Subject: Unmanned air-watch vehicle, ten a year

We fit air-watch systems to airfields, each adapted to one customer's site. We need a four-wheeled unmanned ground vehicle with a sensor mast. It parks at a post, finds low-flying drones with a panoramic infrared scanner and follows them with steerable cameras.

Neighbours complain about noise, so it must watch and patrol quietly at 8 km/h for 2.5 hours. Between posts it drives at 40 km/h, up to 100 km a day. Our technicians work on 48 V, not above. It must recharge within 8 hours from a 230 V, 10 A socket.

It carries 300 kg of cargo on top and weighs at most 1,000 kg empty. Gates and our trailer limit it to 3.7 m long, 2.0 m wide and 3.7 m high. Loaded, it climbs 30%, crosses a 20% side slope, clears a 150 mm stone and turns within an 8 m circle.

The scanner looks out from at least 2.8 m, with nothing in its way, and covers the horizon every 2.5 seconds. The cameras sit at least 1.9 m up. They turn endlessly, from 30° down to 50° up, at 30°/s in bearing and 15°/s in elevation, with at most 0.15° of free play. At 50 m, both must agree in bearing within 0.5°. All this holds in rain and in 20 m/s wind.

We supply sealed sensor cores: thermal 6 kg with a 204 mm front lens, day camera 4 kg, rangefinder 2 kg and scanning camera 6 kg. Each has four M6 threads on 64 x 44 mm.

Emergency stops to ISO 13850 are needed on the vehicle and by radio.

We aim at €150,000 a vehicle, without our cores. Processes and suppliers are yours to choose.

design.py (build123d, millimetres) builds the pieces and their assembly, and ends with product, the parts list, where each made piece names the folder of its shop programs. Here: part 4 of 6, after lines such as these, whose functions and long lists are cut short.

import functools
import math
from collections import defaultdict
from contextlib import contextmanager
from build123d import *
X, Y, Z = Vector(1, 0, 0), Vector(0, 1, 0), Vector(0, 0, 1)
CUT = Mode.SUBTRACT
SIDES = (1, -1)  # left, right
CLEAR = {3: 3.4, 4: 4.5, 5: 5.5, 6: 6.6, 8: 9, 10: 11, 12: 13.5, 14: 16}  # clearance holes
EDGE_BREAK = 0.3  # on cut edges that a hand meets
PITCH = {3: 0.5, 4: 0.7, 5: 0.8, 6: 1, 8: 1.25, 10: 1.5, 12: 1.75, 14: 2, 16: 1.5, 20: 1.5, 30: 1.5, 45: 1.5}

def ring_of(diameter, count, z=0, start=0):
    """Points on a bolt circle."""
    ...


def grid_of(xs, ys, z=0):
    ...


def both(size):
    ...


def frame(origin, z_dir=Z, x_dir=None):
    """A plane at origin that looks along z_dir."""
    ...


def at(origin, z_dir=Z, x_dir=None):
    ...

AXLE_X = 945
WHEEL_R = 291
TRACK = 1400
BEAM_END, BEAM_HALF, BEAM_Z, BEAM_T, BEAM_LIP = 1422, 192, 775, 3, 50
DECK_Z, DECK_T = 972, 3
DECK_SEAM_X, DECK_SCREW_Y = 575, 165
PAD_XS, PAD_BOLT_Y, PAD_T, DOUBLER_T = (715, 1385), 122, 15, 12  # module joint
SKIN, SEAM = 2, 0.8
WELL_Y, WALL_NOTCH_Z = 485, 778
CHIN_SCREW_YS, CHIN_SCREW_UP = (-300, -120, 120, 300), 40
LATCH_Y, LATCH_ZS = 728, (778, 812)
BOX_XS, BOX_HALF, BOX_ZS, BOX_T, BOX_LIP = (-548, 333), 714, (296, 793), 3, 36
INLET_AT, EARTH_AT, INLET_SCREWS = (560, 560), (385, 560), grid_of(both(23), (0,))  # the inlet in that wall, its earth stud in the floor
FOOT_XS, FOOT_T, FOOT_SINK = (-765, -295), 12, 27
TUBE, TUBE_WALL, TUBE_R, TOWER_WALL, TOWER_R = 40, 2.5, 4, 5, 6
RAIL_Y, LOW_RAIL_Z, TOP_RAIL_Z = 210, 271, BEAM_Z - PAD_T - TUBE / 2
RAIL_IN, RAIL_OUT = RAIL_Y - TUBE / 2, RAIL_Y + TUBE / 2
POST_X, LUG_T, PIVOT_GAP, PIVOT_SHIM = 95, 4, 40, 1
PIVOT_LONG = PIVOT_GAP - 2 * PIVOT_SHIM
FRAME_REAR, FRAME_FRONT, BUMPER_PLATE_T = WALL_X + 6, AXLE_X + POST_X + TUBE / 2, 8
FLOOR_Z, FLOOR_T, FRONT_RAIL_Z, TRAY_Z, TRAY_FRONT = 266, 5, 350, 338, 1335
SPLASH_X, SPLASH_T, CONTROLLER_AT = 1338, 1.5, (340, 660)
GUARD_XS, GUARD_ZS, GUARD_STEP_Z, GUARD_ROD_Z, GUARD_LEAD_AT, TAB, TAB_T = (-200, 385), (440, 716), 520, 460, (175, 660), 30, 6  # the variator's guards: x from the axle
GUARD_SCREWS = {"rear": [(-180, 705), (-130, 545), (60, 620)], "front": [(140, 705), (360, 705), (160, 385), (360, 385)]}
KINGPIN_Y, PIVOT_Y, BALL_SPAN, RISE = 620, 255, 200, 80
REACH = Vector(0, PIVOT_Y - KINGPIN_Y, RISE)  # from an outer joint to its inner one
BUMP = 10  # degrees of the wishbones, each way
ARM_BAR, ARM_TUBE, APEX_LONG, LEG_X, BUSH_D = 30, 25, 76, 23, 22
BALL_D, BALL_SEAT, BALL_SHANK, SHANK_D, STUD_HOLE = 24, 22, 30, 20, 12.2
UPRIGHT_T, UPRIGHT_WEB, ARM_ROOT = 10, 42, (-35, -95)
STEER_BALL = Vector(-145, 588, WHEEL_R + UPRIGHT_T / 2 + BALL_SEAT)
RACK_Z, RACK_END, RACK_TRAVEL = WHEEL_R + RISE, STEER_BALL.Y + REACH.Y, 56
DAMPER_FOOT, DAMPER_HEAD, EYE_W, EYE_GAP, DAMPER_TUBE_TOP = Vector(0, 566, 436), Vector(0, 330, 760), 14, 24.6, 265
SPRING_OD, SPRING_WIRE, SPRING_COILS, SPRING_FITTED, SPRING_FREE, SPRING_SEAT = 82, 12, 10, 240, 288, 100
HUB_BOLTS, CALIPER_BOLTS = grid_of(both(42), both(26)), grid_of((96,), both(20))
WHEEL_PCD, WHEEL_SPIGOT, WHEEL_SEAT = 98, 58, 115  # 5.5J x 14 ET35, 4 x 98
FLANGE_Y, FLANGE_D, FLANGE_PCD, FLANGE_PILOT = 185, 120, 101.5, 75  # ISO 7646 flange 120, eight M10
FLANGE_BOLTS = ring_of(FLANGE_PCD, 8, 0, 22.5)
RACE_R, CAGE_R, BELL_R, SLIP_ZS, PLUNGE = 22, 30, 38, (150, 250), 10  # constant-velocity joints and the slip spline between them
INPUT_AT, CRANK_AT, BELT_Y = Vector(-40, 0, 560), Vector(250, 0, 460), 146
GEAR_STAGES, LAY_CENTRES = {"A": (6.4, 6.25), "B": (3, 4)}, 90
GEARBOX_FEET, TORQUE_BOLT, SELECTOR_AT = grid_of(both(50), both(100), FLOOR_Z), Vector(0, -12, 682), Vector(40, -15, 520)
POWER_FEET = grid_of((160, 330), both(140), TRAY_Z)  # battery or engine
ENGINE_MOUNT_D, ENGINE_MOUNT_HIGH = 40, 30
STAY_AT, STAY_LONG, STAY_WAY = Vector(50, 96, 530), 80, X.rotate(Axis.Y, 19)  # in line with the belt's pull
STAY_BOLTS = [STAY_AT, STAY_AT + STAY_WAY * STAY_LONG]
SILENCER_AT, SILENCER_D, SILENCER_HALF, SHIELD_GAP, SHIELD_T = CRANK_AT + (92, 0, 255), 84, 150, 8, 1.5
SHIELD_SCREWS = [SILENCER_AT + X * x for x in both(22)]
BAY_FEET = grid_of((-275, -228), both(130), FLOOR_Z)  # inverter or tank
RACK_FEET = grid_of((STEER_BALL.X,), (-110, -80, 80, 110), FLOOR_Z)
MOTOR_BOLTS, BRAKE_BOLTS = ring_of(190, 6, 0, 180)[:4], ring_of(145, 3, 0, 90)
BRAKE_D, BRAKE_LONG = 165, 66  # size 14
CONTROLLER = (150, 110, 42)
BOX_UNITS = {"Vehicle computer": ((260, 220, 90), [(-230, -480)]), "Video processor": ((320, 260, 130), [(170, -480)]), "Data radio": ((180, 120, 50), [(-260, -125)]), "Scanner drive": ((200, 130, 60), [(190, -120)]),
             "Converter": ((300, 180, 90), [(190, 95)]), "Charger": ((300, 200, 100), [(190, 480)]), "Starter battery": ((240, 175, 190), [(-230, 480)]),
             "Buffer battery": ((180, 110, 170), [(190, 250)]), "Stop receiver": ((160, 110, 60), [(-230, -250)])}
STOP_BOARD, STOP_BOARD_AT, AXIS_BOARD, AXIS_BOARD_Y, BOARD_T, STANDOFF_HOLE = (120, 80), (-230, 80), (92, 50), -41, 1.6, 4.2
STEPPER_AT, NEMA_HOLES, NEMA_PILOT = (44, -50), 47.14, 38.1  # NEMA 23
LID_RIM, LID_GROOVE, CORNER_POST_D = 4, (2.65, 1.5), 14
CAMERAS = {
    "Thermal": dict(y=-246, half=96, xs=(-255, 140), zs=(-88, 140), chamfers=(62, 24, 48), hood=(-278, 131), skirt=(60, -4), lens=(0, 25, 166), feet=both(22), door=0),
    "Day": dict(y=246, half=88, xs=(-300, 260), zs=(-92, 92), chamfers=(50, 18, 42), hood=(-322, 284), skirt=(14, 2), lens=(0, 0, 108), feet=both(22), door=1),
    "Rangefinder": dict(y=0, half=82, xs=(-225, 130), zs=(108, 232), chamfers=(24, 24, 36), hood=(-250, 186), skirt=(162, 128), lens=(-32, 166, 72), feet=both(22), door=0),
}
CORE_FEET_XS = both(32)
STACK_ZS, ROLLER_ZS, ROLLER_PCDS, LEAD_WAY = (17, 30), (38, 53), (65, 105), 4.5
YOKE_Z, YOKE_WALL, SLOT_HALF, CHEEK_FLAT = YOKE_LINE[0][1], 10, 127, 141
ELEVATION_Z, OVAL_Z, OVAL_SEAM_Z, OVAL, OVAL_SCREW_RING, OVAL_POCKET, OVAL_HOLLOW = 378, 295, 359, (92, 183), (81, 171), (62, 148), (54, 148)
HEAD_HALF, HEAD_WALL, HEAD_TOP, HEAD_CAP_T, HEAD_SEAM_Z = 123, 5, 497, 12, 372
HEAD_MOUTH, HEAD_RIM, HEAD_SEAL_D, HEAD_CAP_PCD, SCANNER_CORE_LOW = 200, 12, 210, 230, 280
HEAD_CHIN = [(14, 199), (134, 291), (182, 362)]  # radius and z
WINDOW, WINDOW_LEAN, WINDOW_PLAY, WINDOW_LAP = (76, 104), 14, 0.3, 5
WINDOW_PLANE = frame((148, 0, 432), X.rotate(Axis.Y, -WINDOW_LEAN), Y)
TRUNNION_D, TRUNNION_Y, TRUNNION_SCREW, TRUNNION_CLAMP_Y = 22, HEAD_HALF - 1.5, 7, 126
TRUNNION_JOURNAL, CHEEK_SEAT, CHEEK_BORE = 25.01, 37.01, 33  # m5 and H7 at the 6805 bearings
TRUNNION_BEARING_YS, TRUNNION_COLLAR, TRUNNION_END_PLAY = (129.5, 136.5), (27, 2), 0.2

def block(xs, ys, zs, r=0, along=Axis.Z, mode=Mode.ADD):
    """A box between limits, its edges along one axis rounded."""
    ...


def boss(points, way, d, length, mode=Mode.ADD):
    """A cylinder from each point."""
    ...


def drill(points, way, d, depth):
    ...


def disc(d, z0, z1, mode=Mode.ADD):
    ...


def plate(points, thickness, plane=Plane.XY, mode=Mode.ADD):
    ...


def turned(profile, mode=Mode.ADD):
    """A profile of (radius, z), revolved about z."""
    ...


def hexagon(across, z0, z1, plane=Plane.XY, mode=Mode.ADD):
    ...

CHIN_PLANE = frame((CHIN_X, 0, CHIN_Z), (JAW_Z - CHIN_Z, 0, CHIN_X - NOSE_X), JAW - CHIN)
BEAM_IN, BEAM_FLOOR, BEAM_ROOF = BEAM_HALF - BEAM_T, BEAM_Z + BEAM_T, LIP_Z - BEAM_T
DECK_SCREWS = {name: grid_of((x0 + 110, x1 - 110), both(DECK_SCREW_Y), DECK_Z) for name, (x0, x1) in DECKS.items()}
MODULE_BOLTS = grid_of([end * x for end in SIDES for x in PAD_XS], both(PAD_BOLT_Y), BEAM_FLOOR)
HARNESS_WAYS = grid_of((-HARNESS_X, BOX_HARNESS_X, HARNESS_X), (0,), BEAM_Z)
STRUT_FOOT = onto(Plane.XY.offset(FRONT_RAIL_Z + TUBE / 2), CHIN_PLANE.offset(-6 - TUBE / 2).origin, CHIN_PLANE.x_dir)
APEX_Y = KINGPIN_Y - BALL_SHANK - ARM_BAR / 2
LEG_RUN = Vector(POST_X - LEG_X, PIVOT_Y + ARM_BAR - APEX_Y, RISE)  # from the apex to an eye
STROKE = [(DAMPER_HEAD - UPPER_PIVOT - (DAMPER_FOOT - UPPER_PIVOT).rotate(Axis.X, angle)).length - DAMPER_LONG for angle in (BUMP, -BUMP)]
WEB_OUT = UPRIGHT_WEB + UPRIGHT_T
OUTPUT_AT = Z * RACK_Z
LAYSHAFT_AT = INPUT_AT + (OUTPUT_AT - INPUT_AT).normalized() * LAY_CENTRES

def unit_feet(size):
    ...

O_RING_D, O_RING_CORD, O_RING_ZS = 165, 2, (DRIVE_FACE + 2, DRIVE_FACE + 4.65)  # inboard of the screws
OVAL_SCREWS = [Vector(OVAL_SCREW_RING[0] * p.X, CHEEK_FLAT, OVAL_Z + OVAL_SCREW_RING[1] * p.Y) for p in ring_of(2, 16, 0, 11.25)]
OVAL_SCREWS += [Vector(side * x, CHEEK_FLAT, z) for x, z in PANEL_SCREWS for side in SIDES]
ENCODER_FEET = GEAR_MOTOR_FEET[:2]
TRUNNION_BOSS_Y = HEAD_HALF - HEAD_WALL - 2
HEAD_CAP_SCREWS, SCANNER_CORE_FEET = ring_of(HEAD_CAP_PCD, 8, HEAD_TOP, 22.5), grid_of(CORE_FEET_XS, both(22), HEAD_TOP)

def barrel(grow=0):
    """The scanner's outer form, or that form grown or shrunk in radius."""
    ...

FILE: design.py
@functools.cache
def oval_cover():
    face, (wide, high) = frame((0, CHEEK_FLAT, OVAL_Z), Y), OVAL_HOLLOW
    with BuildPart() as hollow:
        edge = [(2, high), (0.8 * wide, 0.6 * high), (wide, 0), (0.8 * wide, -0.6 * high), (2, -high)]
        plate(edge + [(-x, z) for x, z in edge[::-1]], 40, face)
        add(barrel(-3), mode=Mode.INTERSECT)
    with BuildPart() as panel:
        with BuildSketch(face):
            Ellipse(OVAL[0] - 20, OVAL[1] - 22)
        extrude(amount=40)
        add(barrel(4), mode=Mode.INTERSECT)
    with BuildPart() as cover:
        with BuildSketch(face):
            Ellipse(*OVAL)
        extrude(amount=40)
        add(barrel(3), mode=Mode.INTERSECT)
        add(panel.part)
        add(hollow.part, mode=CUT)
        drill(OVAL_SCREWS, Y, 4.8, 30)
        drill([p + Y * 6 for p in OVAL_SCREWS], Y, 9, 30)
    return cover.part


def parted(whole, z, keep):
    """What lies above or below a seam at z."""
    with BuildPart() as half:
        add(whole)
        split(bisect_by=Plane.XY.offset(z + (SEAM if keep == Keep.TOP else -SEAM) / 2), keep=keep)
    return half.part


def make_upper_oval_cover():
    return parted(oval_cover(), OVAL_SEAM_Z, Keep.TOP)


def make_lower_oval_cover():
    return parted(oval_cover(), OVAL_SEAM_Z, Keep.BOTTOM)


def head_form(inset, top):
    """The optical head, or the room in it."""
    chin = [(r - inset / 2, z + inset) for r, z in HEAD_CHIN]
    with BuildPart(mode=Mode.PRIVATE) as form:
        turned([(0, chin[0][1]), *chin, (chin[-1][0], top), (0, top)])
        add(barrel(-inset), mode=Mode.INTERSECT)
        block(both(200), both(HEAD_HALF - inset), (0, HEAD_TOP + 1), mode=Mode.INTERSECT)
    return form.part


def window_rim(grow):
    x, y = (size / 2 + grow for size in WINDOW)
    return [(-x, -y, 8), (x, -y, 8), (x, y, 8), (-x, y, 8)]


@functools.cache
def head_skin():
    with BuildPart(mode=Mode.PRIVATE) as skin:
        add(head_form(0, HEAD_TOP))
        turned([(169, HEAD_SEAM_Z), (172, HEAD_SEAM_Z - 3), (172, HEAD_SEAM_Z + 3)], CUT)  # the seam over the chin
    return skin.part


@functools.cache
def head_room():
    """The inside of the head, less the window's sill and the bosses for trunnions and socket."""
    with BuildPart(mode=Mode.PRIVATE) as room:
        add(head_form(HEAD_WALL, HEAD_TOP - HEAD_RIM))
        plate(window_rim(HEAD_WALL), 40, WINDOW_PLANE.offset(-HEAD_WALL), CUT)
        for side in SIDES:
            drill([(0, side * TRUNNION_BOSS_Y, ELEVATION_Z)], Y * side, 36, HEAD_WALL)
        split(bisect_by=Plane.XY.offset(HEAD_CHIN[0][1] + 9), keep=Keep.TOP)
    return room.part


def make_scanner_head():
    """One watertight casting, which gives the camera's heat to the air."""
    with BuildPart() as head:
        add(head_skin())
        add(head_room(), mode=CUT)
        disc(HEAD_MOUTH, HEAD_TOP - HEAD_RIM, HEAD_TOP, CUT)
        plate(window_rim(WINDOW_PLAY), 40, WINDOW_PLANE, CUT)
        chamfer(head.edges(Select.NEW).filter_by(GeomType.BSPLINE), EDGE_BREAK)
        plate(window_rim(-WINDOW_LAP), 2 * HEAD_WALL, WINDOW_PLANE.offset(-HEAD_WALL - 1), CUT)
        for side in SIDES:
            drill([(0, side * TRUNNION_Y, ELEVATION_Z)], Y * side, TRUNNION_D, HEAD_WALL)
        drill([(0, -HEAD_HALF, ELEVATION_Z + z) for z in both(TRUNNION_SCREW)], Y, CLEAR[4], 2 * HEAD_HALF)
        drill([Z * HEAD_CHIN[0][1]], Z, 16, 10)
        drill(HEAD_CAP_SCREWS, -Z, 4, 16)
    return head.part


def make_scanner_window():
    with BuildPart() as window:
        block(both(WINDOW[0] / 2), both(WINDOW[1] / 2), (0, 4), 8)
    return window.part

def make_scanner_cap():
    """The camera hangs from it; it seats on the head's rim, metal to metal."""
    with BuildPart() as cap:
        disc(272, HEAD_TOP, HEAD_TOP + HEAD_CAP_T)
        block(both(200), both(HEAD_HALF), (0, 600), mode=Mode.INTERSECT)
        add(ring(HEAD_SEAL_D, HEAD_SEAL_D + 2 * LID_GROOVE[0], HEAD_TOP, HEAD_TOP + LID_GROOVE[1]), mode=CUT)
        drill(HEAD_CAP_SCREWS, Z, CLEAR[4], HEAD_CAP_T)
        drill([p + Z * 9 for p in HEAD_CAP_SCREWS], Z, 10, HEAD_CAP_T)
        drill(SCANNER_CORE_FEET, Z, CLEAR[6], HEAD_CAP_T)
    return cap.part


def make_head_seal():
    with BuildPart() as seal:
        Torus((HEAD_SEAL_D + O_RING_CORD) / 2, O_RING_CORD / 2)
    return seal.part


def make_scanner_core():
    with BuildPart() as core:
        block(both(45), both(34), (360, HEAD_TOP), 6)
        block((-85, 45), both(50), (SCANNER_CORE_LOW, 365), 10, Axis.X)
        boss([(40, 0, WINDOW_PLANE.origin.Z - 4)], X, 64, 72)
        boss([(-72, -45, 330)], Y, 56, 90)  # cooler
        drill(SCANNER_CORE_FEET, -Z, 6, 15)
    return core.part


TRUNNION_END, TRUNNION_HEX = TRUNNION_BEARING_YS[1] + TRUNNION_COLLAR[1], 5.05
TRUNNION_PROFILE = [(0, TRUNNION_Y), (10.5, TRUNNION_Y), (10.96, TRUNNION_Y + 0.5), (10.96, TRUNNION_BEARING_YS[0] - 0.5), (12, TRUNNION_BEARING_YS[0] - 0.5), *((TRUNNION_JOURNAL / 2, y) for y in TRUNNION_BEARING_YS),
                    (TRUNNION_COLLAR[0] / 2, TRUNNION_BEARING_YS[1]), (TRUNNION_COLLAR[0] / 2, TRUNNION_END - 0.5), (TRUNNION_COLLAR[0] / 2 - 0.5, TRUNNION_END), (0, TRUNNION_END)]


def make_trunnion():
    """Its spigot sits in the head, and its bearing is pressed on up to the collar."""
    with BuildPart() as pin:
        turned(TRUNNION_PROFILE)
        drill(grid_of((0,), both(TRUNNION_SCREW), TRUNNION_Y), Z, 4, 20)
        hexagon(TRUNNION_HEX, TRUNNION_Y, TRUNNION_END, frame((0, 0, 0), Z, Y), CUT)
        drill([Z * TRUNNION_CLAMP_Y], X, 4, TRUNNION_D)  # a set screw takes the play out of the hexagon
    return pin.part


def make_elevation_encoder():
    with BuildPart() as encoder:
        disc(36, 4, 22)
        for side in SIDES:
            block((-12, -4), (side * 13, side * 25), (0, 5), 2)
        disc(5.1, 4, 18, CUT)
        drill(ENCODER_FEET, Z, CLEAR[3], 5)
    return encoder.part


def make_elevation_encoder_shaft():
    with BuildPart() as shaft:
        disc(5, -13, 17.9)
    return shaft.part


# ---------------------------------------------------------------- standard parts

CAP_HEADS = {3: (5.5, 3, 2.5), 4: (7, 4, 3), 5: (8.5, 5, 4), 6: (10, 6, 5), 8: (13, 8, 6), 10: (16, 10, 8)}  # across, high, key
BUTTON_HEADS = {3: (5.7, 1.65, 2), 4: (7.6, 2.2, 2.5), 5: (9.5, 2.75, 3), 6: (10.5, 3.3, 4)}
HEXAGONS = {6: (10, 4, 5.2), 8: (13, 5.3, 6.8), 10: (16, 6.4, 8.4), 12: (18, 7.5, 10.8), 14: (21, 8.8, 12.8), 20: (30, 12.5, 18)}  # across flats, head, nut
CLINCH_NUTS = {4: (5.4, 7.9, 2), 6: (8.7, 11, 4)}  # shank, body, high
BEARINGS = {"708": (8, 12.5, 22, 7), "6205": (25, 33.6, 52, 15), "6007": (35, 44, 62, 14), "6805": (25, 28.8, 37, 7)}  # bore, inner ring, outside, width


def ring(bore, outside, z0, z1):
    with BuildPart() as part:
        disc(outside, z0, z1)
        disc(bore, z0, z1, CUT)
    return part.part


def standard(name):
    """A fastener by its name, such as ISO4762 M6x16."""
    kind, size = name.split()
    d, length = (*map(int, size.lstrip("M").split("x")), 0)[:2]
    with BuildPart() as part:
        if kind == "ISO4762":
            across, high, key = CAP_HEADS[d]
            turned([(0, -length), (d / 2, -length), (d / 2, 0), (across / 2, 0), (across / 2, high - 0.1 * d), (across / 2 - 0.1 * d, high), (0, high)])
            hexagon(key, 0.45 * high, high, mode=CUT)
        elif kind == "ISO7380":
            across, high, key = BUTTON_HEADS[d]
            turned([(0, -length), (d / 2, -length), (d / 2, 0), (across / 2, 0), (across / 2, 0.2 * high), (0.4 * across, 0.65 * high), (0.25 * across, high), (0, high)])
            hexagon(key, 0.3 * high, high, mode=CUT)
        elif kind == "ISO10642":
            turned([(0, -length), (d / 2, -length), (d / 2, -0.62 * d), (1.12 * d, 0), (0, 0)])
            hexagon(2 * d / 3, -0.37 * d, 0, mode=CUT)
        elif kind == "ISO4017":
            disc(d, -length, 0)
            hexagon(HEXAGONS[d][0], 0, HEXAGONS[d][1])
        elif kind in ("ISO4032", "ISO7040"):
            across, _, high = HEXAGONS[d]
            hexagon(across, 0, high)
            if kind == "ISO7040":
                disc(0.88 * across, high, high + 0.3 * d)
            Hole(d / 2)
        elif kind == "ISO4026":
            disc(d, -length, 0)
            hexagon(d / 2, -d / 2, 0, mode=CUT)
        elif kind == "CLINCH":
            shank, across, high = CLINCH_NUTS[d]
            turned([(d / 2, -0.9), (shank / 2, -0.9), (shank / 2, 0), (across / 2, 0), (across / 2, high), (d / 2, high)])
        elif kind in ("STUD", "ISO2338"):
            disc(d, 0, length)
        elif kind == "STANDOFF":
            disc(STANDOFF_HOLE, 0, length)
            Hole(d / 2)
    return part.part


def inner_ring(number):
    bore, inner, _, width = BEARINGS[number]
    return ring(bore, inner, 0, width)


def outer_ring(number):
    """With its balls and seals, which lie a little below the faces."""
    _, inner, outside, width = BEARINGS[number]
    race = (inner + 2 * outside) / 6
    with BuildPart() as outer:
        turned([(inner / 2 + 0.05, 0.3), (race, 0.3), (race, 0), (outside / 2, 0), (outside / 2, width), (race, width), (race, width - 0.3), (inner / 2 + 0.05, width - 0.3)])
    return outer.part


def make_pan_seal():
    return ring(40, 52, 0, 7)


def make_tilt_seal():
    return ring(25, 40, 0, 7)


def make_pulley_washer():
    return ring(10.5, 40, 0, 3)


def make_board_post():
    with BuildPart() as post:
        hexagon(5.5, 0, 12)
        disc(3, -6, 0)
        disc(3, 2.5, 12, CUT)
    return post.part


# ---------------------------------------------------------------- list of pieces

YELLOW, BLACK, TAN = "#d9b530 paint", "#1c1c20 paint", "#b8a284 paint"
STEEL, FRAME_STEEL, SHEET, ALLOY = "mild steel S235", "structural steel S355", "aluminium 5052-H32", "aluminium 6061-T6"
PIECES = {}


def made(material, finish, names):
    for name in names.split(", "):
        PIECES[name] = {"folder": name.lower().replace(" ", "_"), "material": material, "finish": finish}


def handed(names):
    return ", ".join(f"{name} {hand}" for name in names.split(", ") for hand in ("left", "right"))


def bought(unit, material, finish, parts):
    """parts: the grams of each piece of the unit, or its grams and its threads."""
    for name, entry in parts.items():
        grams, threads = entry if isinstance(entry, tuple) else (entry, None)
        PIECES[name] = {"bought": unit, "material": material, "finish": finish, "grams": grams, **({"threads": threads} if threads else {})}


def tapped(points, way, d, depth, male=False, pitch=None):
    return [{"male": male, "d": d, "pitch": pitch or PITCH[d], "from": Vector(p), "to": Vector(p) + way * depth} for p in points]


made(FRAME_STEEL, BLACK, "Lower rail, Front rail, Upper rail, Post, Cross tube, Tower tube, Strut, Floor plate, Power tray, Beam pad, Bumper plate, Chin bar, Wing bracket, Pivot lug, Tower lug, Torque lug, Guard tab")
made(FRAME_STEEL, BLACK, "Wishbone leg, Wishbone eye, Wishbone apex, Damper lug, Upright, Steering arm, Track rod, Pad doubler, Camera mount, Camera mount arm")
made(STEEL, BLACK, "Beam, Beam end plate, Beam bulkhead, Beam roof, Mast doubler, Splash panel, Cap bracket")
made(STEEL, YELLOW, "Mast, Mast side, Mast front, Mast rib, Mast door, Hand hole cover, Mast foot, Mast cap, Mast riser, Bracket cheek, Bracket outer strip, Bracket inner strip, Bracket end, Scanner seat, Seat gusset")
made(STEEL, "zinc steel", "Motor plate, Bearing plate, Slip ring hanger")
made("spring steel", "#b02018 paint", "Road spring")
made(SHEET, YELLOW, handed("Wing top, Wing corner, Wing front, Wing notch, Wheel arch, Arch lip, Lamp pod") + ", Lamp doubler, Wing wall, Nose panel, Box floor, Box wall, Box service wall, Box cover")
made(SHEET, BLACK, handed("Vent frame, Inner scoop, Middle scoop, Outer scoop") + ", Arch liner, Rear belt guard, Front belt guard, Deck A, Middle deck, Deck B")
made(SHEET, TAN, "Thermal cradle, Day cradle, Bridge, " + ", ".join(f"{camera} {part}" for camera in CAMERAS for part in ("tub", "roof", "frame", "hood", "back", "front")))
made("rubber EPDM", "black rubber", ", ".join(f"{camera} gasket" for camera in CAMERAS))
made(ALLOY, YELLOW, "Box hanger, Box ledge, Box rib")
made("stainless steel 304", "stainless steel", "Heat shield")
made(ALLOY, TAN, "Pedestal, Pedestal floor, Corner post, Pedestal lid, Neck, Saddle, Drum, Drive cover, Board cover, Tilt disc, Cross bar, Thermal rib, Day rib, Lens barrel, Scanner base")
made(ALLOY, "aluminium", "Worm carrier, Neck spacer, Bearing spacer, Wheel spacer, Motor ring, Rotor sleeve, Scanner hub")
made("aluminium A356", TAN, "Scanner yoke, Scanner head")
made("stainless steel 303", "stainless steel", "Pan shaft, Tilt shaft, Trunnion")
made("alloy steel 42CrMo4", "steel", "Worm")
made("PETG", TAN, "Upper oval cover, Lower oval cover")
made("PETG", "black plastic", "Lens cap")
made(ALLOY, "#4a443a paint", "Scanner cap")
made("FR4", "green", "Stop board, Axis board")

ROAD_WHEEL = "steel wheel 5.5J x 14 ET35, 4 x 98, with tyre 175/65 R14, mounted and balanced"
bought(ROAD_WHEEL, "steel", YELLOW, {"Wheel": 6500})
bought(ROAD_WHEEL, "rubber", "black rubber", {"Tyre": 6600})
bought("wheel hub unit with sealed double-row ball bearing, 4 x 98", "steel", "grey steel",
       {"Hub housing": (1500, tapped([p + Z * WEB_OUT for p in HUB_BOLTS], Z, 10, 14)), "Hub spindle": (1400, tapped(ring_of(WHEEL_PCD, 4, WHEEL_SEAT - 6), -Z, 12, 14))})
bought("brake disc 240 x 10", "cast iron", "blackened steel", {"Brake disc": 3300})
bought("electric brake caliper 24 V 60 W, 500 N m", "aluminium", "dark grey paint", {"Brake caliper": (1800, tapped([p + Z * WEB_OUT for p in CALIPER_BOLTS], Z, 10, 16))})
HALF_SHAFT = "half shaft with two constant-velocity joints, boots and a slip spline, plunge 20, 1500 N m"
bought(HALF_SHAFT, "alloy steel", "blackened steel",
       {"Half shaft": 1100, "Slip sleeve": 1250, "Joint cage": 140, "Drive flange": 1650, "Stub axle": (950, tapped([(0, 0, WHEEL_SEAT - 9)], Z, 20, 29, male=True, pitch=2.5))})
bought(HALF_SHAFT, "rubber CR", "black rubber", {"Joint boot": 45})
bought("screw-in ball joint M20 x 1.5 with lock nut, stud M12, 18 kN", "alloy steel", "zinc steel",
       {"Ball joint housing": (230, tapped([(BALL_SHANK, 0, 0)], X, SHANK_D, 26, male=True)), "Ball stud": (90, tapped([(0, 0, 28)], Z, 12, 20, male=True))})
PIVOT_BUSH = "suspension pivot bush 22 x 38 in two flanged halves, with steel sleeve, bore 10"
bought(PIVOT_BUSH, "acetal (POM)", "black plastic", {"Pivot bush": 5})
bought(PIVOT_BUSH, "steel", "zinc steel", {"Pivot sleeve": 37})
bought("peelable shim 10.2 x 28", "stainless steel", "stainless steel", {"Pivot shim": 4})
bought("coil-over damper, 400 between spherical bearings, stroke 82, with rebound stop", "steel", "zinc steel",
       {"Damper tube": (1200, tapped([(0, 0, 44)], Z, 45, 120, male=True)), "Damper rod": 600, "Damper ball": 22})
bought("slit bump rubber 14 x 40 x 42, clipped on the rod", "rubber", "black rubber", {"Bump stop": 52})
bought("self-locking spring perch M45 x 1.5", "aluminium", "aluminium", {"Spring perch": (110, tapped([(0, 0, SPRING_SEAT - 8)], Z, 45, 18))})
# The selectors are self-locking actuators without springs: with no power each stays where it is, and A's baulk ring lets it into gear only at matched speed.
for end, kind in (("A", "transaxle gearbox 40 to 1, with a neutral by self-locking 24 V selector and baulk ring,"), ("B", "transaxle gearbox 12 to 1, reversing by self-locking 24 V selector,")):
    bought(kind + " with differential and a speed sensor on each output", "aluminium", "aluminium",
           {f"Gearbox {end} case": (10200, tapped(GEARBOX_FEET, Z, 10, 18) + tapped([TORQUE_BOLT], Y, 12, 24) + tapped([frame(INPUT_AT - Y * 50, -Y).from_local_coords(p) for p in BRAKE_BOLTS], Y, 8, 16)
                                    + tapped([STAY_AT] if end == "B" else [], -Y, 10, 22))})
    bought(kind + " with differential and a speed sensor on each output", "alloy steel", "steel",
           {f"Gearbox {end} layshaft": 2800, f"Gearbox {end} differential": 5000, f"Gearbox {end} input": (1300, tapped([(0, 0, BELT_Y + 25)], -Z, 10, 25)), f"Gearbox {end} output": (2800, tapped([p + Z * FLANGE_Y for p in FLANGE_BOLTS], -Z, 10, 14))})
bought("axial-flux traction motor 48 V 15 kW, 49 N m, 2900 rpm, with encoder", "steel", "grey paint",
       {"Traction stator": (15000, tapped([p + Z * 50 for p in MOTOR_BOLTS], Z, 8, 16)), "Traction rotor": 9000})
bought("spring-applied brake size 14, 80 N m, 24 V 50 W", "steel", "zinc steel", {"Parking brake": 7200, "Parking brake rotor": 500})
bought("air-cooled twin diesel engine 12.5 kW, 38 N m, 3600 rpm, with starter motor, regulated 48 V 30 A flywheel alternator, filter, silencer, throttle actuator and speed encoder", "steel", "grey paint",
       {"Diesel engine": (60000, tapped([p + Z * ENGINE_MOUNT_HIGH for p in POWER_FEET], Z, 10, 20) + tapped(STAY_BOLTS[1:], -Y, 10, 22)
                          + [thread for s in SIDES for thread in tapped([p + Y * s * (SILENCER_HALF + SHIELD_GAP) for p in SHIELD_SCREWS], Y * -s, 6, 13)]),
        "Crankshaft": (2100, tapped([(0, 0, BELT_Y + 25)], -Z, 10, 25))})
bought("bonded rubber mount 40 x 30, M10 stud and nut on steel plates, 220 N/mm", "rubber NR", "black rubber",
       {"Engine mount": (100, tapped([(0, 0, 0)], Z, 10, 12) + tapped([(0, 0, ENGINE_MOUNT_HIGH)], Z, 10, 18, male=True))})
bought("engine tie link 80 with two rubber bushes, bore 10", "steel", "zinc steel", {"Engine stay": 150})
bought("variator drive pulley 176 with centrifugal clutch", "aluminium", "aluminium", {"Drive pulley": 2900})
bought("variator driven pulley 220", "aluminium", "aluminium", {"Driven pulley": 3200})
bought("variator belt 28 x 12", "rubber", "black rubber", {"Variator belt": 450})
bought("shaft end washer 10.5 x 40 x 3", "steel", "zinc steel", {"Pulley washer": 28})
bought("lithium-ion battery 48 V 125 Ah, 6000 Wh, with protection, thermistors, 450 A main fuse and an auxiliary outlet fused 50 A", "aluminium", "black paint", {"Traction battery": (55000, tapped(POWER_FEET, Z, 10, 20))})
bought("traction inverter 48 V 450 A with main contactor", "aluminium", "aluminium", {"Inverter": (7500, tapped(BAY_FEET, Z, 8, 20))})
bought("diesel tank 20 l with moulded-in nuts and shut-off valve", "HDPE", "black plastic", {"Fuel tank": (3000, tapped(BAY_FEET, Z, 8, 20))})
bought("electric steering rack, servo motor 24 V 300 W with worm gear and absolute encoder, 4000 N, stroke 112", "steel", "grey steel",
       {"Steering rack housing": (5000, tapped(RACK_FEET, Z, 8, 20)), "Steering rack bar": 1800})
bought("axle controller 24 V with CAN, 30 A steering bridge and brake outputs, IP67", "aluminium", "aluminium", {"Axle controller": (800, tapped(unit_feet(CONTROLLER), Z, 6, 14))})
for name, unit, grams in (("Vehicle computer", "rugged computer 24 V 60 W with CAN, RS-485, watchdog output, satellite receiver and gyros", 4500), ("Video processor", "rugged video processor 24 V 250 W", 9000),
                          ("Data radio", "data radio 24 V 30 W", 1200), ("Scanner drive", "three-phase servo drive 24 V 20 A with stop input and video link", 1500), ("Converter", "fused DC converter 48 V to 24 V and 12 V, 2000 W", 5500),
                          ("Charger", "battery charger 48 V 1500 W", 5500), ("Starter battery", "starter battery 12 V 55 Ah with terminal fuse, in its tray", 15000),
                          ("Buffer battery", "LiFePO4 buffer battery 24 V 15 Ah, 90 A, with protection, thermistor and fuse", 4000),
                          ("Stop receiver", "two-channel radio stop receiver and safety relay 24 V 5 W, with inputs for stop buttons and watchdog, contact monitoring and latched reset", 700)):
    bought(unit, "aluminium", "dark grey paint", {name: (grams, tapped(unit_feet(BOX_UNITS[name][0]), Z, 6, 14))})
HEADLAMP = "headlamp 24 V 70 W with indicator 21 W"
bought(HEADLAMP, "PA6-GF30", "black plastic", {f"Headlamp {hand}": (700, tapped([(0, 0, 0)], Z, 10, 24)) for hand in ("left", "right")})
bought(HEADLAMP, "steel", "chrome", {"Headlamp reflector": 150})
bought(HEADLAMP, "glass", "clear", {"Headlamp glass": 250})
bought(HEADLAMP, "PC", "#e8500a plastic", {"Indicator lens": 90})
bought("round rear lamp 90, 24 V 5 W", "PC", "#c01822 plastic", {"Red lamp": (90, tapped(grid_of(both(28), (0,)), Z, 5, 12))})
bought("buffer block 170 x 60 x 86 with steel insert", "HDPE", "black plastic", {"Bumper": 950})
bought("bonnet draw latch 116", "PA6", "black plastic", {"Wing latch": (80, tapped([(0, 0, z) for z in LATCH_ZS], -X, 5, 12))})
bought("radio hand console with its own battery, joystick, reset key and emergency stop button", "ABS", "black plastic", {"Console": 1900})
bought("emergency stop button 22 mm, 40 mm head, twist release, IP67", "PA6", "red plastic", {"Stop button": (28, tapped([(0, 0, 0)], -Z, 22, 13, male=True, pitch=1.5))})
bought("fixing ring M22 with contact block, 2 NC", "PA6", "grey plastic", {"Stop contacts": (32, tapped([(0, 0, -BOX_T)], -Z, 22, 17, pitch=1.5))})
bought("EPDM lipped channel profile 20 x 9, cut to length", "rubber EPDM", "black rubber", {"Beam seal": 100})
bought("self-adhesive soft closed-cell EPDM foam tape 3 x 3", "foam", "black rubber", {"Wall seal": 1})
bought("stepper motor NEMA 23, 1.2 N m, 24 V 1.5 A", "steel", "blackened steel", {"Stepper stator": (520, tapped(grid_of(both(NEMA_HOLES / 2), both(NEMA_HOLES / 2)), -Z, 4, 9)), "Stepper rotor": 200})
bought("timing pulley GT2, 20 teeth, bore 6.35", "aluminium", "aluminium", {"Motor pulley": (5, tapped([(7.5, 0, 12)], -X, 3, 4.3) + tapped([(0, 7.5, 12)], -Y, 3, 4.3))})
bought("timing pulley GT2, 40 teeth, bore 8", "aluminium", "aluminium", {"Worm pulley": (14, tapped([(7.5, 0, 12)], -X, 3, 3.5) + tapped([(0, 7.5, 12)], -Y, 3, 3.5))})
bought("timing belt GT2, 162 x 6", "rubber", "black rubber", {"Toothed belt": 2})
bought("throated worm wheel, module 1.25, 72 teeth, for a single-start 16 worm, bore 30 with keyway, greased", "phosphor bronze", "bronze", {"Worm wheel": 670})
bought("parallel key DIN6885 A 8 x 7 x 16", "steel C45", "steel", {"Key": 6})
bought("self-locking shaft nut KM6, M30 x 1.5", "steel", "steel", {"Lock nut": (43, tapped([(0, 0, 0)], Z, 30, 7))})
bought("absolute magnetic ring encoder 60, 18 bit, 5 V", "steel", "blackened steel", {"Encoder ring": 18, "Encoder reader": 10})
bought("absolute magnetic ring encoder 164, 20 bit, 5 V", "steel", "blackened steel", {"Scanner encoder ring": 60, "Scanner encoder reader": 25})
bought("capsule slip ring 22 x 70, 36 ways with Ethernet", "aluminium", "black plastic", {"Pan slip ring": 60, "Pan slip ring rotor": 20})
bought("capsule slip ring 22 x 41, 18 ways with Ethernet", "aluminium", "black plastic", {"Scanner slip ring": 40, "Scanner slip ring rotor": 12})
bought("circular connector, keyed, IP68, socket M16 x 1.5 with plug", "aluminium", "black plastic", {"Connector": (55, tapped([(0, 0, 0)], -Z, 16, 8, male=True))})
bought("service socket M16 x 1.5 with its cap, IP68", "aluminium", "#3a3424 plastic", {"Capped socket": (22, tapped([(0, 0, 0)], -Z, 16, 8, male=True))})
bought("rubber grommet 10 x 5.5", "rubber", "black rubber", {"Lead grommet": 1})
bought("rubber grommet 70 x 65", "rubber", "black rubber", {"Harness grommet": 7})
bought("flat radio and satellite aerial 80 x 14, self-adhesive, IP67", "ABS", "black plastic", {"Aerial": 110})
bought("fused mains inlet 230 V 10 A with earth and cap, IP67", "PA6", "black plastic", {"Mains inlet": (90, tapped(INLET_SCREWS, Z, 4, 11))})
bought("rubber grommet 24 x 14", "rubber", "black rubber", {"Lamp grommet": 3})
bought("rubber grommet 16 x 10.5, long", "rubber", "black rubber", {"Mast grommet": 3})
bought("service plug with its cap", "PA6", "black plastic", {"Service plug": 18})
bought("black nylon cable tie, 4.8 wide, cut to length", "PA6", "black plastic", {"Long cable tie": 2})
bought("short black nylon cable tie, 4.8 wide, cut to length", "PA6", "black plastic", {"Short cable tie": 2})
bought("self-adhesive cable tie mount 28 x 28", "PA6", "black plastic", {"Tie mount": 2})
bought("O-ring 165 x 2", "rubber EPDM", "black rubber", {"Cover seal": 2})
bought("O-ring 200 x 2", "rubber EPDM", "black rubber", {"Lid seal": 2})
bought("O-ring 210 x 2", "rubber EPDM", "black rubber", {"Head seal": 2})
bought("silicone sleeve 12 x 16 x 10", "silicone", "grey rubber", {"Drive sleeve": 1})
bought("sealing plug 16 for three cables", "rubber EPDM", "black rubber", {"Hub plug": 3})
bought("sealing grommet 10 x 3 with sleeve, IP67", "rubber EPDM", "black rubber", {"Sealing grommet": 1})
bought("screw-in desiccant cartridge M16 x 1.5 with breather membrane and indicator", "aluminium", "aluminium", {"Desiccator": (20, tapped([(0, 0, 0)], -Z, 16, 8, male=True))})
bought("axial lip seal 176 x 188 x 8, greased", "rubber NBR", "black rubber", {"Scanner seal": 22})
bought("hexagon coupling 12 x 18, hexagon bore 5", "brass", "brass", {"Cap hub": (15, tapped([(0, 6, 6)], -Y, 3, 3.5))})
bought("shaft seal 40 x 52 x 7", "rubber NBR", "black rubber", {"Pan seal": 9})
bought("shaft seal 25 x 40 x 7", "rubber NBR", "black rubber", {"Tilt seal": 8})
bought("hexagon standoff M3 x 12, male and female", "stainless steel", "stainless steel", {"Board post": (2, tapped([(0, 0, 0)], -Z, 3, 6, male=True) + tapped([(0, 0, 12)], -Z, 3, 9.5))})
bought("ball bearing 6007-2RS, 35 x 62 x 14", "bearing steel", "steel", {"Bearing 6007 inner ring": 50, "Bearing 6007 outer ring": 105})
bought("stainless ball bearing 6805-2RS, 25 x 37 x 7", "stainless steel", "stainless steel", {"Bearing 6805 inner ring": 8, "Bearing 6805 outer ring": 14})
bought("angular contact ball bearing 708 AC, 8 x 22 x 7, 25 degrees, greased", "bearing steel", "steel", {"Bearing 708 inner ring": 4, "Bearing 708 outer ring": 8})
bought("peelable shim 16 x 22", "stainless steel", "stainless steel", {"Worm shim": 0.7})
PIECES.update({f"Bearing 6205 {part} ring": {"bought": "BEARING 6205"} for part in ("inner", "outer")})
for name, unit, grams in (("Thermal", "sealed cooled thermal camera core with zoom, 24 V 35 W", 6000), ("Day", "sealed day camera with zoom lens, 24 V 10 W", 4000), ("Rangefinder", "sealed laser rangefinder 24 V 10 W", 2000)):
    bought(unit, "aluminium", "black paint", {f"{name} core": (grams, tapped(grid_of(CORE_FEET_XS, CAMERAS[name]["feet"], CAMERAS[name]["zs"][0]), Z, 6, 12))})
bought("sealed cooled infrared scanning camera, 24 V 60 W", "aluminium", "black paint", {"Scanner core": (6000, tapped(SCANNER_CORE_FEET, -Z, 6, 15))})
bought("absolute shaft encoder 36, 17 bit, 5 V, IP67, on a flexible mount", "aluminium", "aluminium", {"Elevation encoder": 60, "Elevation encoder shaft": 5})
for name, unit, grams, tint in (("Thermal lens", "coated silicon lens 204", 1350, "#14120a"), ("Day window", "coated stepped window 108", 190, "#0c0c10"), ("Rangefinder window", "coated stepped window 72", 88, "#10121c"),
                                ("Laser window", "coated stepped window 38 x 28", 25, "#b89a20"), ("Scanner window", "germanium window 76 x 104 x 4", 165, "#6a7088")):
    bought(unit, "glass", tint + " plastic", {name: grams})
bought("worm gear motor 24 V 10 rpm, 1.5 N m, with encoder and hexagon shaft", "steel", "black paint", {"Gear motor": 170, "Gear motor shaft": 12})
bought("bolted crossed roller bearing 55 x 120 x 15, static 29.5 kN", "bearing steel", "ground steel", {"Roller outer ring": 631, "Roller inner ring": (369, tapped(ring_of(ROLLER_PCDS[0], 8, 15), -Z, 5, 15))})
for part, material, finish, grams in (("stack", "laminated silicon steel", "steel", 164.2), ("windings", "copper, potted", "copper", 168), ("rotor", "steel ring with neodymium magnets", "nickel", 120.4)):
    bought("frameless torque motor 85 x 13, bore 51, 1.4 N m", material, finish, {f"Frameless motor {part}": grams})

# Screws in tapped metal go in with thread locker, which also seals the holes that run through; neck, saddle, pan flange, scanner hub, trunnions, box hangers and the mast's covers are bedded on flange sealant.
# So is the head of every screw that passes into a sealed room: in the pedestal's lid, the drive cover, the scanner's base and cap and the cameras' floors.
# Glass is bonded with an elastic adhesive. These films are not drawn
SCREW_KINDS = {"Cap screw": "ISO4762", "Button screw": "ISO7380", "Countersunk screw": "ISO10642", "Bolt": "ISO4017", "Set screw": "ISO4026",
               "Stop nut": "ISO7040", "Clinch nut": "CLINCH", "Stud": "STUD", "Standoff": "STANDOFF", "Dowel": "ISO2338"}
FASTENERS = set()


# ---------------------------------------------------------------- fitting: places, bodies, joins and order

PLACES, BODIES = defaultdict(list), defaultdict(list, chassis=[])
JOINS, JOINTS, LOOPS, COUPLES, STOPS, SPRINGS, BENDS, DRIVES, WHEELS, ORDER = ([] for _ in range(10))
OPEN_GROUPS = [ORDER]


class Site:
    """A frame on one body, in which pieces are fitted."""

    def __init__(self, place=Location(), body="chassis"):
        self.place, self.body, self.plane = place, body, Plane(place)

    def on(self, body):
        return Site(self.place, body)

    def at(self, place):
        return Site(self.place * place, self.body)

    def point(self, point=(0, 0, 0)):
        return self.plane.from_local_coords(Vector(point))

    def way(self, way):
        return self.point(way) - self.point()

    def lay(self, piece, place=Location()):
        """One more copy of the piece; gives its name."""
        kind, _, size = piece.rpartition(" ")
        if kind in SCREW_KINDS:
            PIECES[piece] = {"bought": f"{SCREW_KINDS[kind]} {size}"}
            FASTENERS.add(piece)
        PLACES[piece].append(self.place * place)
        BODIES[self.body].append(f"{piece}-{len(PLACES[piece])}")
        return BODIES[self.body][-1]

    def step(self, names, *path):
        """A step of the order; the path leads from the copies' place outward."""
        moves = [self.way(move) for move in path]
        OPEN_GROUPS[-1].append({"put": names, **({"path": moves} if len(moves) > 1 else {"from": moves[0].normalized(), "travel": moves[0].length} if moves else {})})

    def put(self, piece, *path, place=Location(), **joins):
        name = self.lay(piece, place)
        self.step([name], *path)
        for kind, others in joins.items():
            join(name, others, kind)
        return name

    def screws(self, piece, points, way, *further, **joins):
        """Fasteners at the points, coming in against way; further: the rest of their path."""
        names = [self.lay(piece, at(point, way)) for point in points]
        length = piece.rpartition("x")[2]
        self.step(names, Vector(way) * (int(length) + 2 if length.isdigit() else 20), *further)
        for kind, other in joins.items():
            join(other, names, kind)
        return names

    def unit(self, fixed, moving, body, *path, place=Location(), turn=0):
        """The fixed and the moving part of a bought unit, the latter turned so far."""
        names = [self.lay(fixed, place), self.on(body).lay(moving, place * Rot(0, 0, turn))]
        self.step(names, *path)
        return names

    def bearing(self, number, place, body, path, housing=None, shaft=None):
        rings = self.unit(f"Bearing {number} outer ring", f"Bearing {number} inner ring", body, path, place=place)
        for race, seat in zip(rings, (housing, shaft)):
            if seat:
                join(race, seat, "press")
        return rings

    @contextmanager
    def group(self, name, *path):
        """What is fitted inside is built aside, and then put in as one."""
        OPEN_GROUPS.append([])
        yield
        steps = OPEN_GROUPS.pop()
        OPEN_GROUPS[-1].append({"group": name, "steps": steps})
        self.step(["@" + name], *path)

    def joint(self, name, kind, moves, point, axis, **more):
        JOINTS.append({"name": name, "type": kind, "on": self.body, "moves": moves, "at": self.point(point), "axis": self.way(axis).normalized(), **more})
        return self.on(moves)

    def loop(self, other, point, axis=None):
        LOOPS.append({"between": [self.body, other.body], "at": self.point(point), **({"axis": self.way(axis)} if axis else {"type": "ball", "axis": Z})})


def join(name, others, kind):
    JOINS.extend([name, other, kind] for other in ([others] if isinstance(others, str) else others))


def across(x, side):
    """Stands a plate that is drawn flat in (y, z) at x, on the left or the right."""
    return at((x, 0, 0), X * side, Y * side)


def fit_frame(module, end):
    floor = module.put("Floor plate", place=Pos(AXLE_X, 0, 0))
    low, posts, top, front, struts = {}, {}, {}, {}, []
    for s in SIDES:
        low[s] = module.put("Lower rail", Y * s * 50, place=at((FRAME_REAR, s * RAIL_Y, LOW_RAIL_Z), X), weld=floor)
        posts[s] = [module.put("Post", Z * 50, place=Pos(x, s * RAIL_Y, LOW_RAIL_Z + TUBE / 2), weld=low[s]) for x in (FRAME_REAR + TUBE / 2, AXLE_X - POST_X, AXLE_X + POST_X)]
        top[s] = module.put("Upper rail", Z * 50, place=at((FRAME_REAR + TUBE, s * RAIL_Y, TOP_RAIL_Z), X), weld=posts[s][1:])
        front[s] = module.put("Front rail", X * 50, place=at((FRAME_FRONT, s * RAIL_Y, FRONT_RAIL_Z), X, Z), weld=posts[s][2])
        struts.append(module.put("Strut", Y * s * 60, place=at(STRUT_FOOT + Y * s * RAIL_Y, CHIN_PLANE.x_dir, CHIN_PLANE.z_dir), weld=front[s]))
        for post, x in zip(posts[s][1:], both(POST_X)):
            for dx in both((PIVOT_GAP + LUG_T) / 2):
                module.put("Pivot lug", Y * s * 60, place=across(AXLE_X + x + dx, s), weld=[post, low[s]])
    module.put("Power tray", X * 300, place=Pos(AXLE_X, 0, 0), weld=front.values())
    cross = module.put("Cross tube", Z * 50, place=at((FRAME_REAR + TUBE / 2, 5 - WELL_Y, TOP_RAIL_Z), Y), weld=[*top.values(), posts[1][0], posts[-1][0]])
    tower = module.put("Tower tube", Z * 50, place=at((AXLE_X, -RAIL_IN, TOP_RAIL_Z), Y), weld=top.values())
    module.put("Torque lug", Z * -50, place=at((AXLE_X, TORQUE_BOLT.Y, 0), -Y), weld=tower)
    module.put("Bumper plate", X * 50, weld=[*top.values(), *struts])
    module.put("Chin bar", CHIN_PLANE.z_dir * 50, place=CHIN_PLANE.location * Pos(CHIN_SCREW_UP, 0, 0), weld=struts)
    for x in PAD_XS:
        module.put("Beam pad", Z * 50, place=Pos(x, 0, BEAM_Z), weld=top.values())
    for s in SIDES:
        for dx in both(EYE_GAP / 2 + 3):
            module.put("Tower lug", Z * 80, place=across(AXLE_X + dx, s), weld=[tower, top[s]])
        module.put("Wing bracket", X * -50, place=across(FRAME_REAR - 3, s), weld=cross)
        module.put("Splash panel", Y * s * 50, place=across(SPLASH_X, s), weld=[front[s], top[s]])
    if end == "B":
        tubes = [top[1], *posts[1][1:], top[1], top[1], front[1], front[1]]
        for (x, z), member in zip(sum(GUARD_SCREWS.values(), []), tubes):
            module.put("Guard tab", Y * 40, place=at((AXLE_X + x, RAIL_OUT, z), Y), weld=member)


def fit_ball_joint(holder, stud_body, centre, stud, shank):
    """Screws a ball joint into its arm or rod."""
    shank = shank.normalized()
    names = [holder.lay("Ball joint housing", at(centre, stud - shank * stud.dot(shank), shank)), holder.on(stud_body).lay("Ball stud", at(centre, stud))]
    holder.step(names, shank * -30)


def fit_wishbone(arm, upright, s, up):
    """The upper (up = 1) or lower wishbone, on its ball stud in the upright."""
    z = WHEEL_R + up * BALL_SPAN / 2
    with arm.group(arm.body, Z * up * 40):
        apex = arm.put("Wishbone apex", place=at((0, s * APEX_Y, z), X))
        eyes = {}
        for k in SIDES:
            run = Vector(k * LEG_RUN.X, s * LEG_RUN.Y, RISE)
            leg = arm.put("Wishbone leg", Y * s * -40, place=at((k * LEG_X, s * (APEX_Y - ARM_BAR / 2), z), run, Y * s), weld=apex)
            eyes[k] = arm.put("Wishbone eye", Y * s * -40, place=at((k * POST_X, s * PIVOT_Y, z + RISE), X), weld=leg)
            if up > 0:
                arm.put("Damper lug", Z * 40, place=across(k * (EYE_GAP / 2 + 3), s), weld=apex)
        for k in SIDES:
            pivot = (k * POST_X, s * PIVOT_Y, z + RISE)
            arm.put("Pivot bush", X * k * -25, place=at(pivot, X * -k), press=eyes[k])
            bush, _ = arm.unit("Pivot bush", "Pivot sleeve", "chassis", X * k * 45, place=at(pivot, X * k))
            join(bush, eyes[k], "press")
        fit_ball_joint(arm, upright.body, (0, s * KINGPIN_Y, z), Z * -up, Y * -s)
    upright.screws("Stop nut M12", [(0, s * KINGPIN_Y, z - up * (BALL_SEAT + UPRIGHT_T))], Z * -up)


def fit_corner(axle, rack, output, name, s):
    """One wheel's suspension, steering and drive; gives the wheel's site."""
    sided = lambda p: Vector(p.X, s * p.Y, p.Z)
    centre, reach, out, span = Vector(0, s * KINGPIN_Y, WHEEL_R), sided(REACH), Y * s, Z * BALL_SPAN / 2
    steer, foot, head = sided(STEER_BALL), sided(DAMPER_FOOT), sided(DAMPER_HEAD)
    hub, pin = at(centre, out), reach.cross(X)
    upper = axle.joint(f"suspension {name}", "hinge", f"upper wishbone {name}", centre + span + reach, X * s, range=both(BUMP))
    suspension = JOINTS[-1]
    lower = axle.joint(f"lower pivot {name}", "hinge", f"lower wishbone {name}", centre - span + reach, X * s)
    upright = lower.joint(f"kingpin {name}", "ball", f"upright {name}", centre - span, Z)
    track_rod = rack.joint(f"track rod {name}", "ball", f"track rod {name}", steer + reach, reach)
    damper = upper.joint(f"damper eye {name}", "hinge", f"damper {name}", foot, X)
    piston = damper.joint(f"damper {name}", "slide", f"damper rod {name}", foot, head - foot, range=STROKE)
    wheel = upright.joint(f"wheel {name}", "hinge", f"wheel {name}", (0, s * TRACK / 2, WHEEL_R), axle.way(Y))
    outer_cage = wheel.joint(f"outer cage {name}", "hinge", f"outer cage {name}", centre, X)
    shaft = outer_cage.joint(f"half shaft {name}", "hinge", f"half shaft {name}", centre, pin)
    sleeve = shaft.joint(f"plunge {name}", "slide", f"slip sleeve {name}", centre + reach / 2, reach, range=both(PLUNGE))
    inner_cage = sleeve.joint(f"inner cage {name}", "hinge", f"inner cage {name}", centre + reach, pin)
    upper.loop(upright, centre + span)
    track_rod.loop(upright, steer)
    piston.loop(axle, head, X)
    for x in both(26):
        inner_cage.loop(output, centre + reach + X * x, X)

    with axle.group(f"corner {name}", out * 150):
        plate_ = upright.put("Upright", place=hub)
        upright.put("Steering arm", out * -60, place=at(centre, Z * s, X), weld=plate_)
        fit_wishbone(lower, upright, s, -1)
        fit_wishbone(upper, upright, s, 1)
        carrier, spindle = upright.at(hub), wheel.at(hub)
        carrier.unit("Hub housing", "Hub spindle", wheel.body, Z * 40)
        carrier.screws("Cap screw M10x20", [p + Z * UPRIGHT_WEB for p in HUB_BOLTS], -Z)
        spindle.step([spindle.lay("Stub axle"), outer_cage.lay("Joint cage", at(centre, reach)), shaft.lay("Half shaft", at(centre, reach, pin)), shaft.lay("Joint boot", at(centre, reach)),
                      sleeve.lay("Slip sleeve", at(centre, reach, pin)), sleeve.lay("Joint boot", at(centre + reach, -reach)),
                      inner_cage.lay("Joint cage", at(centre + reach, reach)), output.lay("Drive flange", at(centre + reach, -out))], Z * -120)
        spindle.put("Stop nut M20", Z * 30, place=Pos(0, 0, WHEEL_SEAT - 6))
        spindle.put("Brake disc", Z * 70)
        carrier.put("Brake caliper", X * 70)
        carrier.screws("Cap screw M10x25", [p + Z * UPRIGHT_WEB for p in CALIPER_BOLTS], -Z)
    for k in SIDES:
        pivots = [centre + reach + span * up + X * k * POST_X for up in SIDES]
        axle.step([axle.lay("Pivot shim", at(p + X * side * PIVOT_LONG / 2, X * side)) for p in pivots for side in SIDES], out * 22, Z * 60)
        axle.screws("Bolt M10x65", [p + X * k * (PIVOT_GAP / 2 + LUG_T) for p in pivots], X * k)
        axle.screws("Stop nut M10", [p - X * k * (PIVOT_GAP / 2 + LUG_T) for p in pivots], X * -k)
    for k in SIDES:
        output.at(at((0, s * FLANGE_Y, RACK_Z), out)).screws("Cap screw M10x20", [p + Z * 8 for p in FLANGE_BOLTS if p.X * k > 0], Z, X * k * 8, Z * 100, X * k * 150)
    with axle.group(track_rod.body, Z * 32, X * -45, out * 560):
        track_rod.put("Track rod", place=at(steer + reach.normalized() * BALL_SHANK, reach))
        fit_ball_joint(track_rod, upright.body, steer, -Z, reach)
        fit_ball_joint(track_rod, rack.body, steer + reach, -Z, -reach)
    for site, point in ((upright, steer), (rack, steer + reach)):
        site.screws("Stop nut M12", [point - Z * (BALL_SEAT + UPRIGHT_T)], -Z, Y * (s * 330 - point.Y))
    strut = damper.at(at(foot, head - foot))
    with axle.group(f"strut {name}", out * 120):
        ends = [strut.lay("Damper tube"), strut.on(piston.body).lay("Damper rod")]
        strut.step([*ends, upper.lay("Damper ball", at(foot, X)), axle.lay("Damper ball", at(head, X))])
        BENDS.append([strut.on(piston.body).put("Bump stop", X * 50, press=ends[1]), ends[0]])
        spring = strut.put("Road spring", Z * -380, place=Pos(0, 0, SPRING_SEAT))
        strut.put("Spring perch", Z * -140)
    suspension["holds_by"] = [spring, ends[1]]  # the spring bears the corner's weight on the rod's seat; nothing clamps it
    SPRINGS.append({"copy": spring, "from": [damper.body, strut.point(Z * SPRING_SEAT)], "to": [piston.body, strut.point(Z * (SPRING_SEAT + SPRING_FITTED))]})
    STOPS.extend({"joint": f"suspension {name}", "at": end, "between": ends} for end in both(BUMP))  # in bump, after the rubber is squeezed by 45%
    for site, point in ((upper, foot), (axle, head)):
        site.screws("Bolt M10x50", [point + X * (EYE_GAP / 2 + 6)], X)
        site.screws("Stop nut M10", [point - X * (EYE_GAP / 2 + 6)], -X)
    return spindle

def fit_pulley(shaft, piece):
    pulley = shaft.put(piece, Z * 60, place=Pos(0, 0, BELT_Y))
    shaft.put("Pulley washer", Z * 10, place=Pos(0, 0, BELT_Y + 26))
    shaft.screws("Bolt M10x25", [Z * (BELT_Y + 29)], Z)
    return pulley


def fit_module(end):
    """Gives the sites of its two wheels."""
    module = MODULES[end]
    axle, under = module.at(Pos(AXLE_X, 0, 0)), lambda feet: [p - Z * FLOOR_T for p in feet]
    fit_frame(module, end)
    outputs = {s: axle.joint(f"output {end} {HANDS[s]}", "hinge", f"output {end} {HANDS[s]}", (0, s * 100, RACK_Z), axle.way(Y)) for s in SIDES}
    rotor = axle.joint(f"input {end}", "hinge", f"input {end}", INPUT_AT, axle.way(Y))
    layshaft = axle.joint(f"layshaft {end}", "hinge", f"layshaft {end}", LAYSHAFT_AT, axle.way(Y))
    motor, brake = axle.at(at(INPUT_AT, Y)), axle.at(at(INPUT_AT - Y * 50, -Y))
    with axle.group(f"drive {end}", Z * 5, X * -500):
        gears = [axle.lay(f"Gearbox {end} case"), rotor.lay(f"Gearbox {end} input", at(INPUT_AT, Y)), layshaft.lay(f"Gearbox {end} layshaft", at(LAYSHAFT_AT, Y)),
                 outputs[1].lay(f"Gearbox {end} differential", at(OUTPUT_AT, Y)), *(outputs[s].lay(f"Gearbox {end} output", at(OUTPUT_AT, Y * s)) for s in SIDES)]
        axle.step(gears)
        brake.unit("Parking brake", "Parking brake rotor", rotor.body, Z * 60)
        brake.screws("Cap screw M8x80", [p + Z * BRAKE_LONG for p in BRAKE_BOLTS], Z)
        if end == "A":
            power = motor.unit("Traction stator", "Traction rotor", rotor.body, Z * 140)
            motor.screws("Cap screw M8x20", [p + Z * 42 for p in MOTOR_BOLTS], -Z)
        else:
            axle.put("Engine stay", Y * 30, place=at(STAY_AT, Y, STAY_WAY))
            axle.screws("Bolt M10x35", [STAY_AT + Y * 16], Y)
            driven = fit_pulley(motor.on(rotor.body), "Driven pulley")
    axle.screws("Bolt M12x25", [TORQUE_BOLT - Y * 6], -Y)
    COUPLES.append({"follows": f"layshaft {end}", "drive": f"output {end} left", "ratio": -GEAR_STAGES[end][1], "between": gears[2:4], "unit": True})
    COUPLES.append({"follows": f"input {end}", "drive": f"layshaft {end}", "ratio": -GEAR_STAGES[end][0], "between": gears[1:3], "unit": True})
    rack = axle.joint(f"steering {end}", "slide", f"rack {end}", (STEER_BALL.X, 0, RACK_Z), Y, range=both(RACK_TRAVEL))
    rack_parts = [axle.lay("Steering rack housing"), rack.lay("Steering rack bar", Pos(STEER_BALL.X, 0, RACK_Z))]
    axle.step(rack_parts, Z * 40, Y * -600)
    axle.screws("Bolt M8x20", under(RACK_FEET), -Z)
    DRIVES.append({"joint": f"steering {end}", "by": rack_parts, "rated": 4000, "peak": 6000, "speed": 40, "brake": True})
    if end == "A":
        axle.put("Traction battery", Z * 560)
        axle.put("Inverter", X * -200)
    else:
        crank = axle.joint("crankshaft", "hinge", "crankshaft", CRANK_AT, Y).at(at(CRANK_AT, Y))
        with axle.group("engine", Z * 560):
            power = [axle.lay("Diesel engine"), crank.lay("Crankshaft")]
            axle.step(power)
            axle.step([axle.lay("Engine mount", Pos(p)) for p in POWER_FEET], Z * -40)
            axle.put("Heat shield", Z * 130)
            for s in SIDES:
                axle.screws("Button screw M6x12", [p + Y * s * (SILENCER_HALF + SHIELD_GAP + SHIELD_T) for p in SHIELD_SCREWS], Y * s)
        axle.screws("Bolt M10x35", [STAY_BOLTS[1] + Y * 16], Y)
        pulleys = [fit_pulley(crank, "Drive pulley"), driven]
        band = axle.lay("Variator belt", Plane.XZ.offset(-BELT_Y).location)
        OPEN_GROUPS[-1].append({"put": [band], "in_place": "wound"})
        COUPLES.append({"follows": "crankshaft", "drive": "input B", "between": pulleys, "belt": band})  # in its lowest ratio; it shifts up to 0.8 to 1
        axle.put("Fuel tank", X * -200)
        guards = axle.at(Plane.XZ.offset(-RAIL_OUT - SKIN).location)
        for half, screws in GUARD_SCREWS.items():
            guards.put(f"{half.capitalize()} belt guard", Z * -60)
            guards.screws("Button screw M6x12", screws, -Z)
        guards.put("Lead grommet", Z * -20, place=Pos(*GUARD_LEAD_AT))
    axle.screws("Bolt M10x20", under(GEARBOX_FEET), -Z)
    axle.screws("Bolt M10x20" if end == "A" else "Bolt M10x16", under(POWER_FEET), -Z)
    axle.screws("Bolt M8x20", under(BAY_FEET), -Z)
    controller = module.at(across(SPLASH_X + SPLASH_T / 2, 1) * Pos(*CONTROLLER_AT))
    controller.put("Axle controller", Z * 60)
    controller.screws("Button screw M6x12", [p - Z * SPLASH_T for p in unit_feet(CONTROLLER)], -Z)
    DRIVES.append({"joint": f"wheel {end} left", "by": power, "brake": True, **WHEEL_DRIVES[end]})  # the differential gives the right wheel as much
    return {f"{end} {hand}": fit_corner(axle, rack, outputs[s], f"{end} {hand}", s) for s, hand in HANDS.items()}


def fit_beam():
    with CHASSIS.group("beam", Z * 250):
        beam = CHASSIS.put("Beam")
        bulkheads = [(x, 0, "Beam bulkhead") for x in (FOOT_XS[0] - 80, FOOT_XS[1] + 8, DECK_SEAM_X)]
        for x, z, piece in sorted(bulkheads + [(s * x, BEAM_FLOOR, "Pad doubler") for s in SIDES for x in PAD_XS]):
            CHASSIS.put(piece, X * (BEAM_END + 30 - x), place=Pos(x, 0, z), weld=beam)
        for y in both(DECK_SCREW_Y):
            CHASSIS.put("Mast doubler", Y * -y, Z * 40, place=Pos(0, y, BEAM_ROOF), weld=beam)
            CHASSIS.screws("Clinch nut M6", [p - Z * (DECK_T + BEAM_T) for p in sum(DECK_SCREWS.values(), []) if p.Y == y], -Z, Y * -y, press=beam)
        for module in MODULES.values():
            module.put("Beam end plate", X * 30, weld=beam)
        CHASSIS.put("Beam roof", Z * 30, weld=beam)
        CHASSIS.screws("Harness grommet", HARNESS_WAYS, Z)
    CHASSIS.screws("Bolt M14x30", [p + Z * DOUBLER_T for p in MODULE_BOLTS], Z)
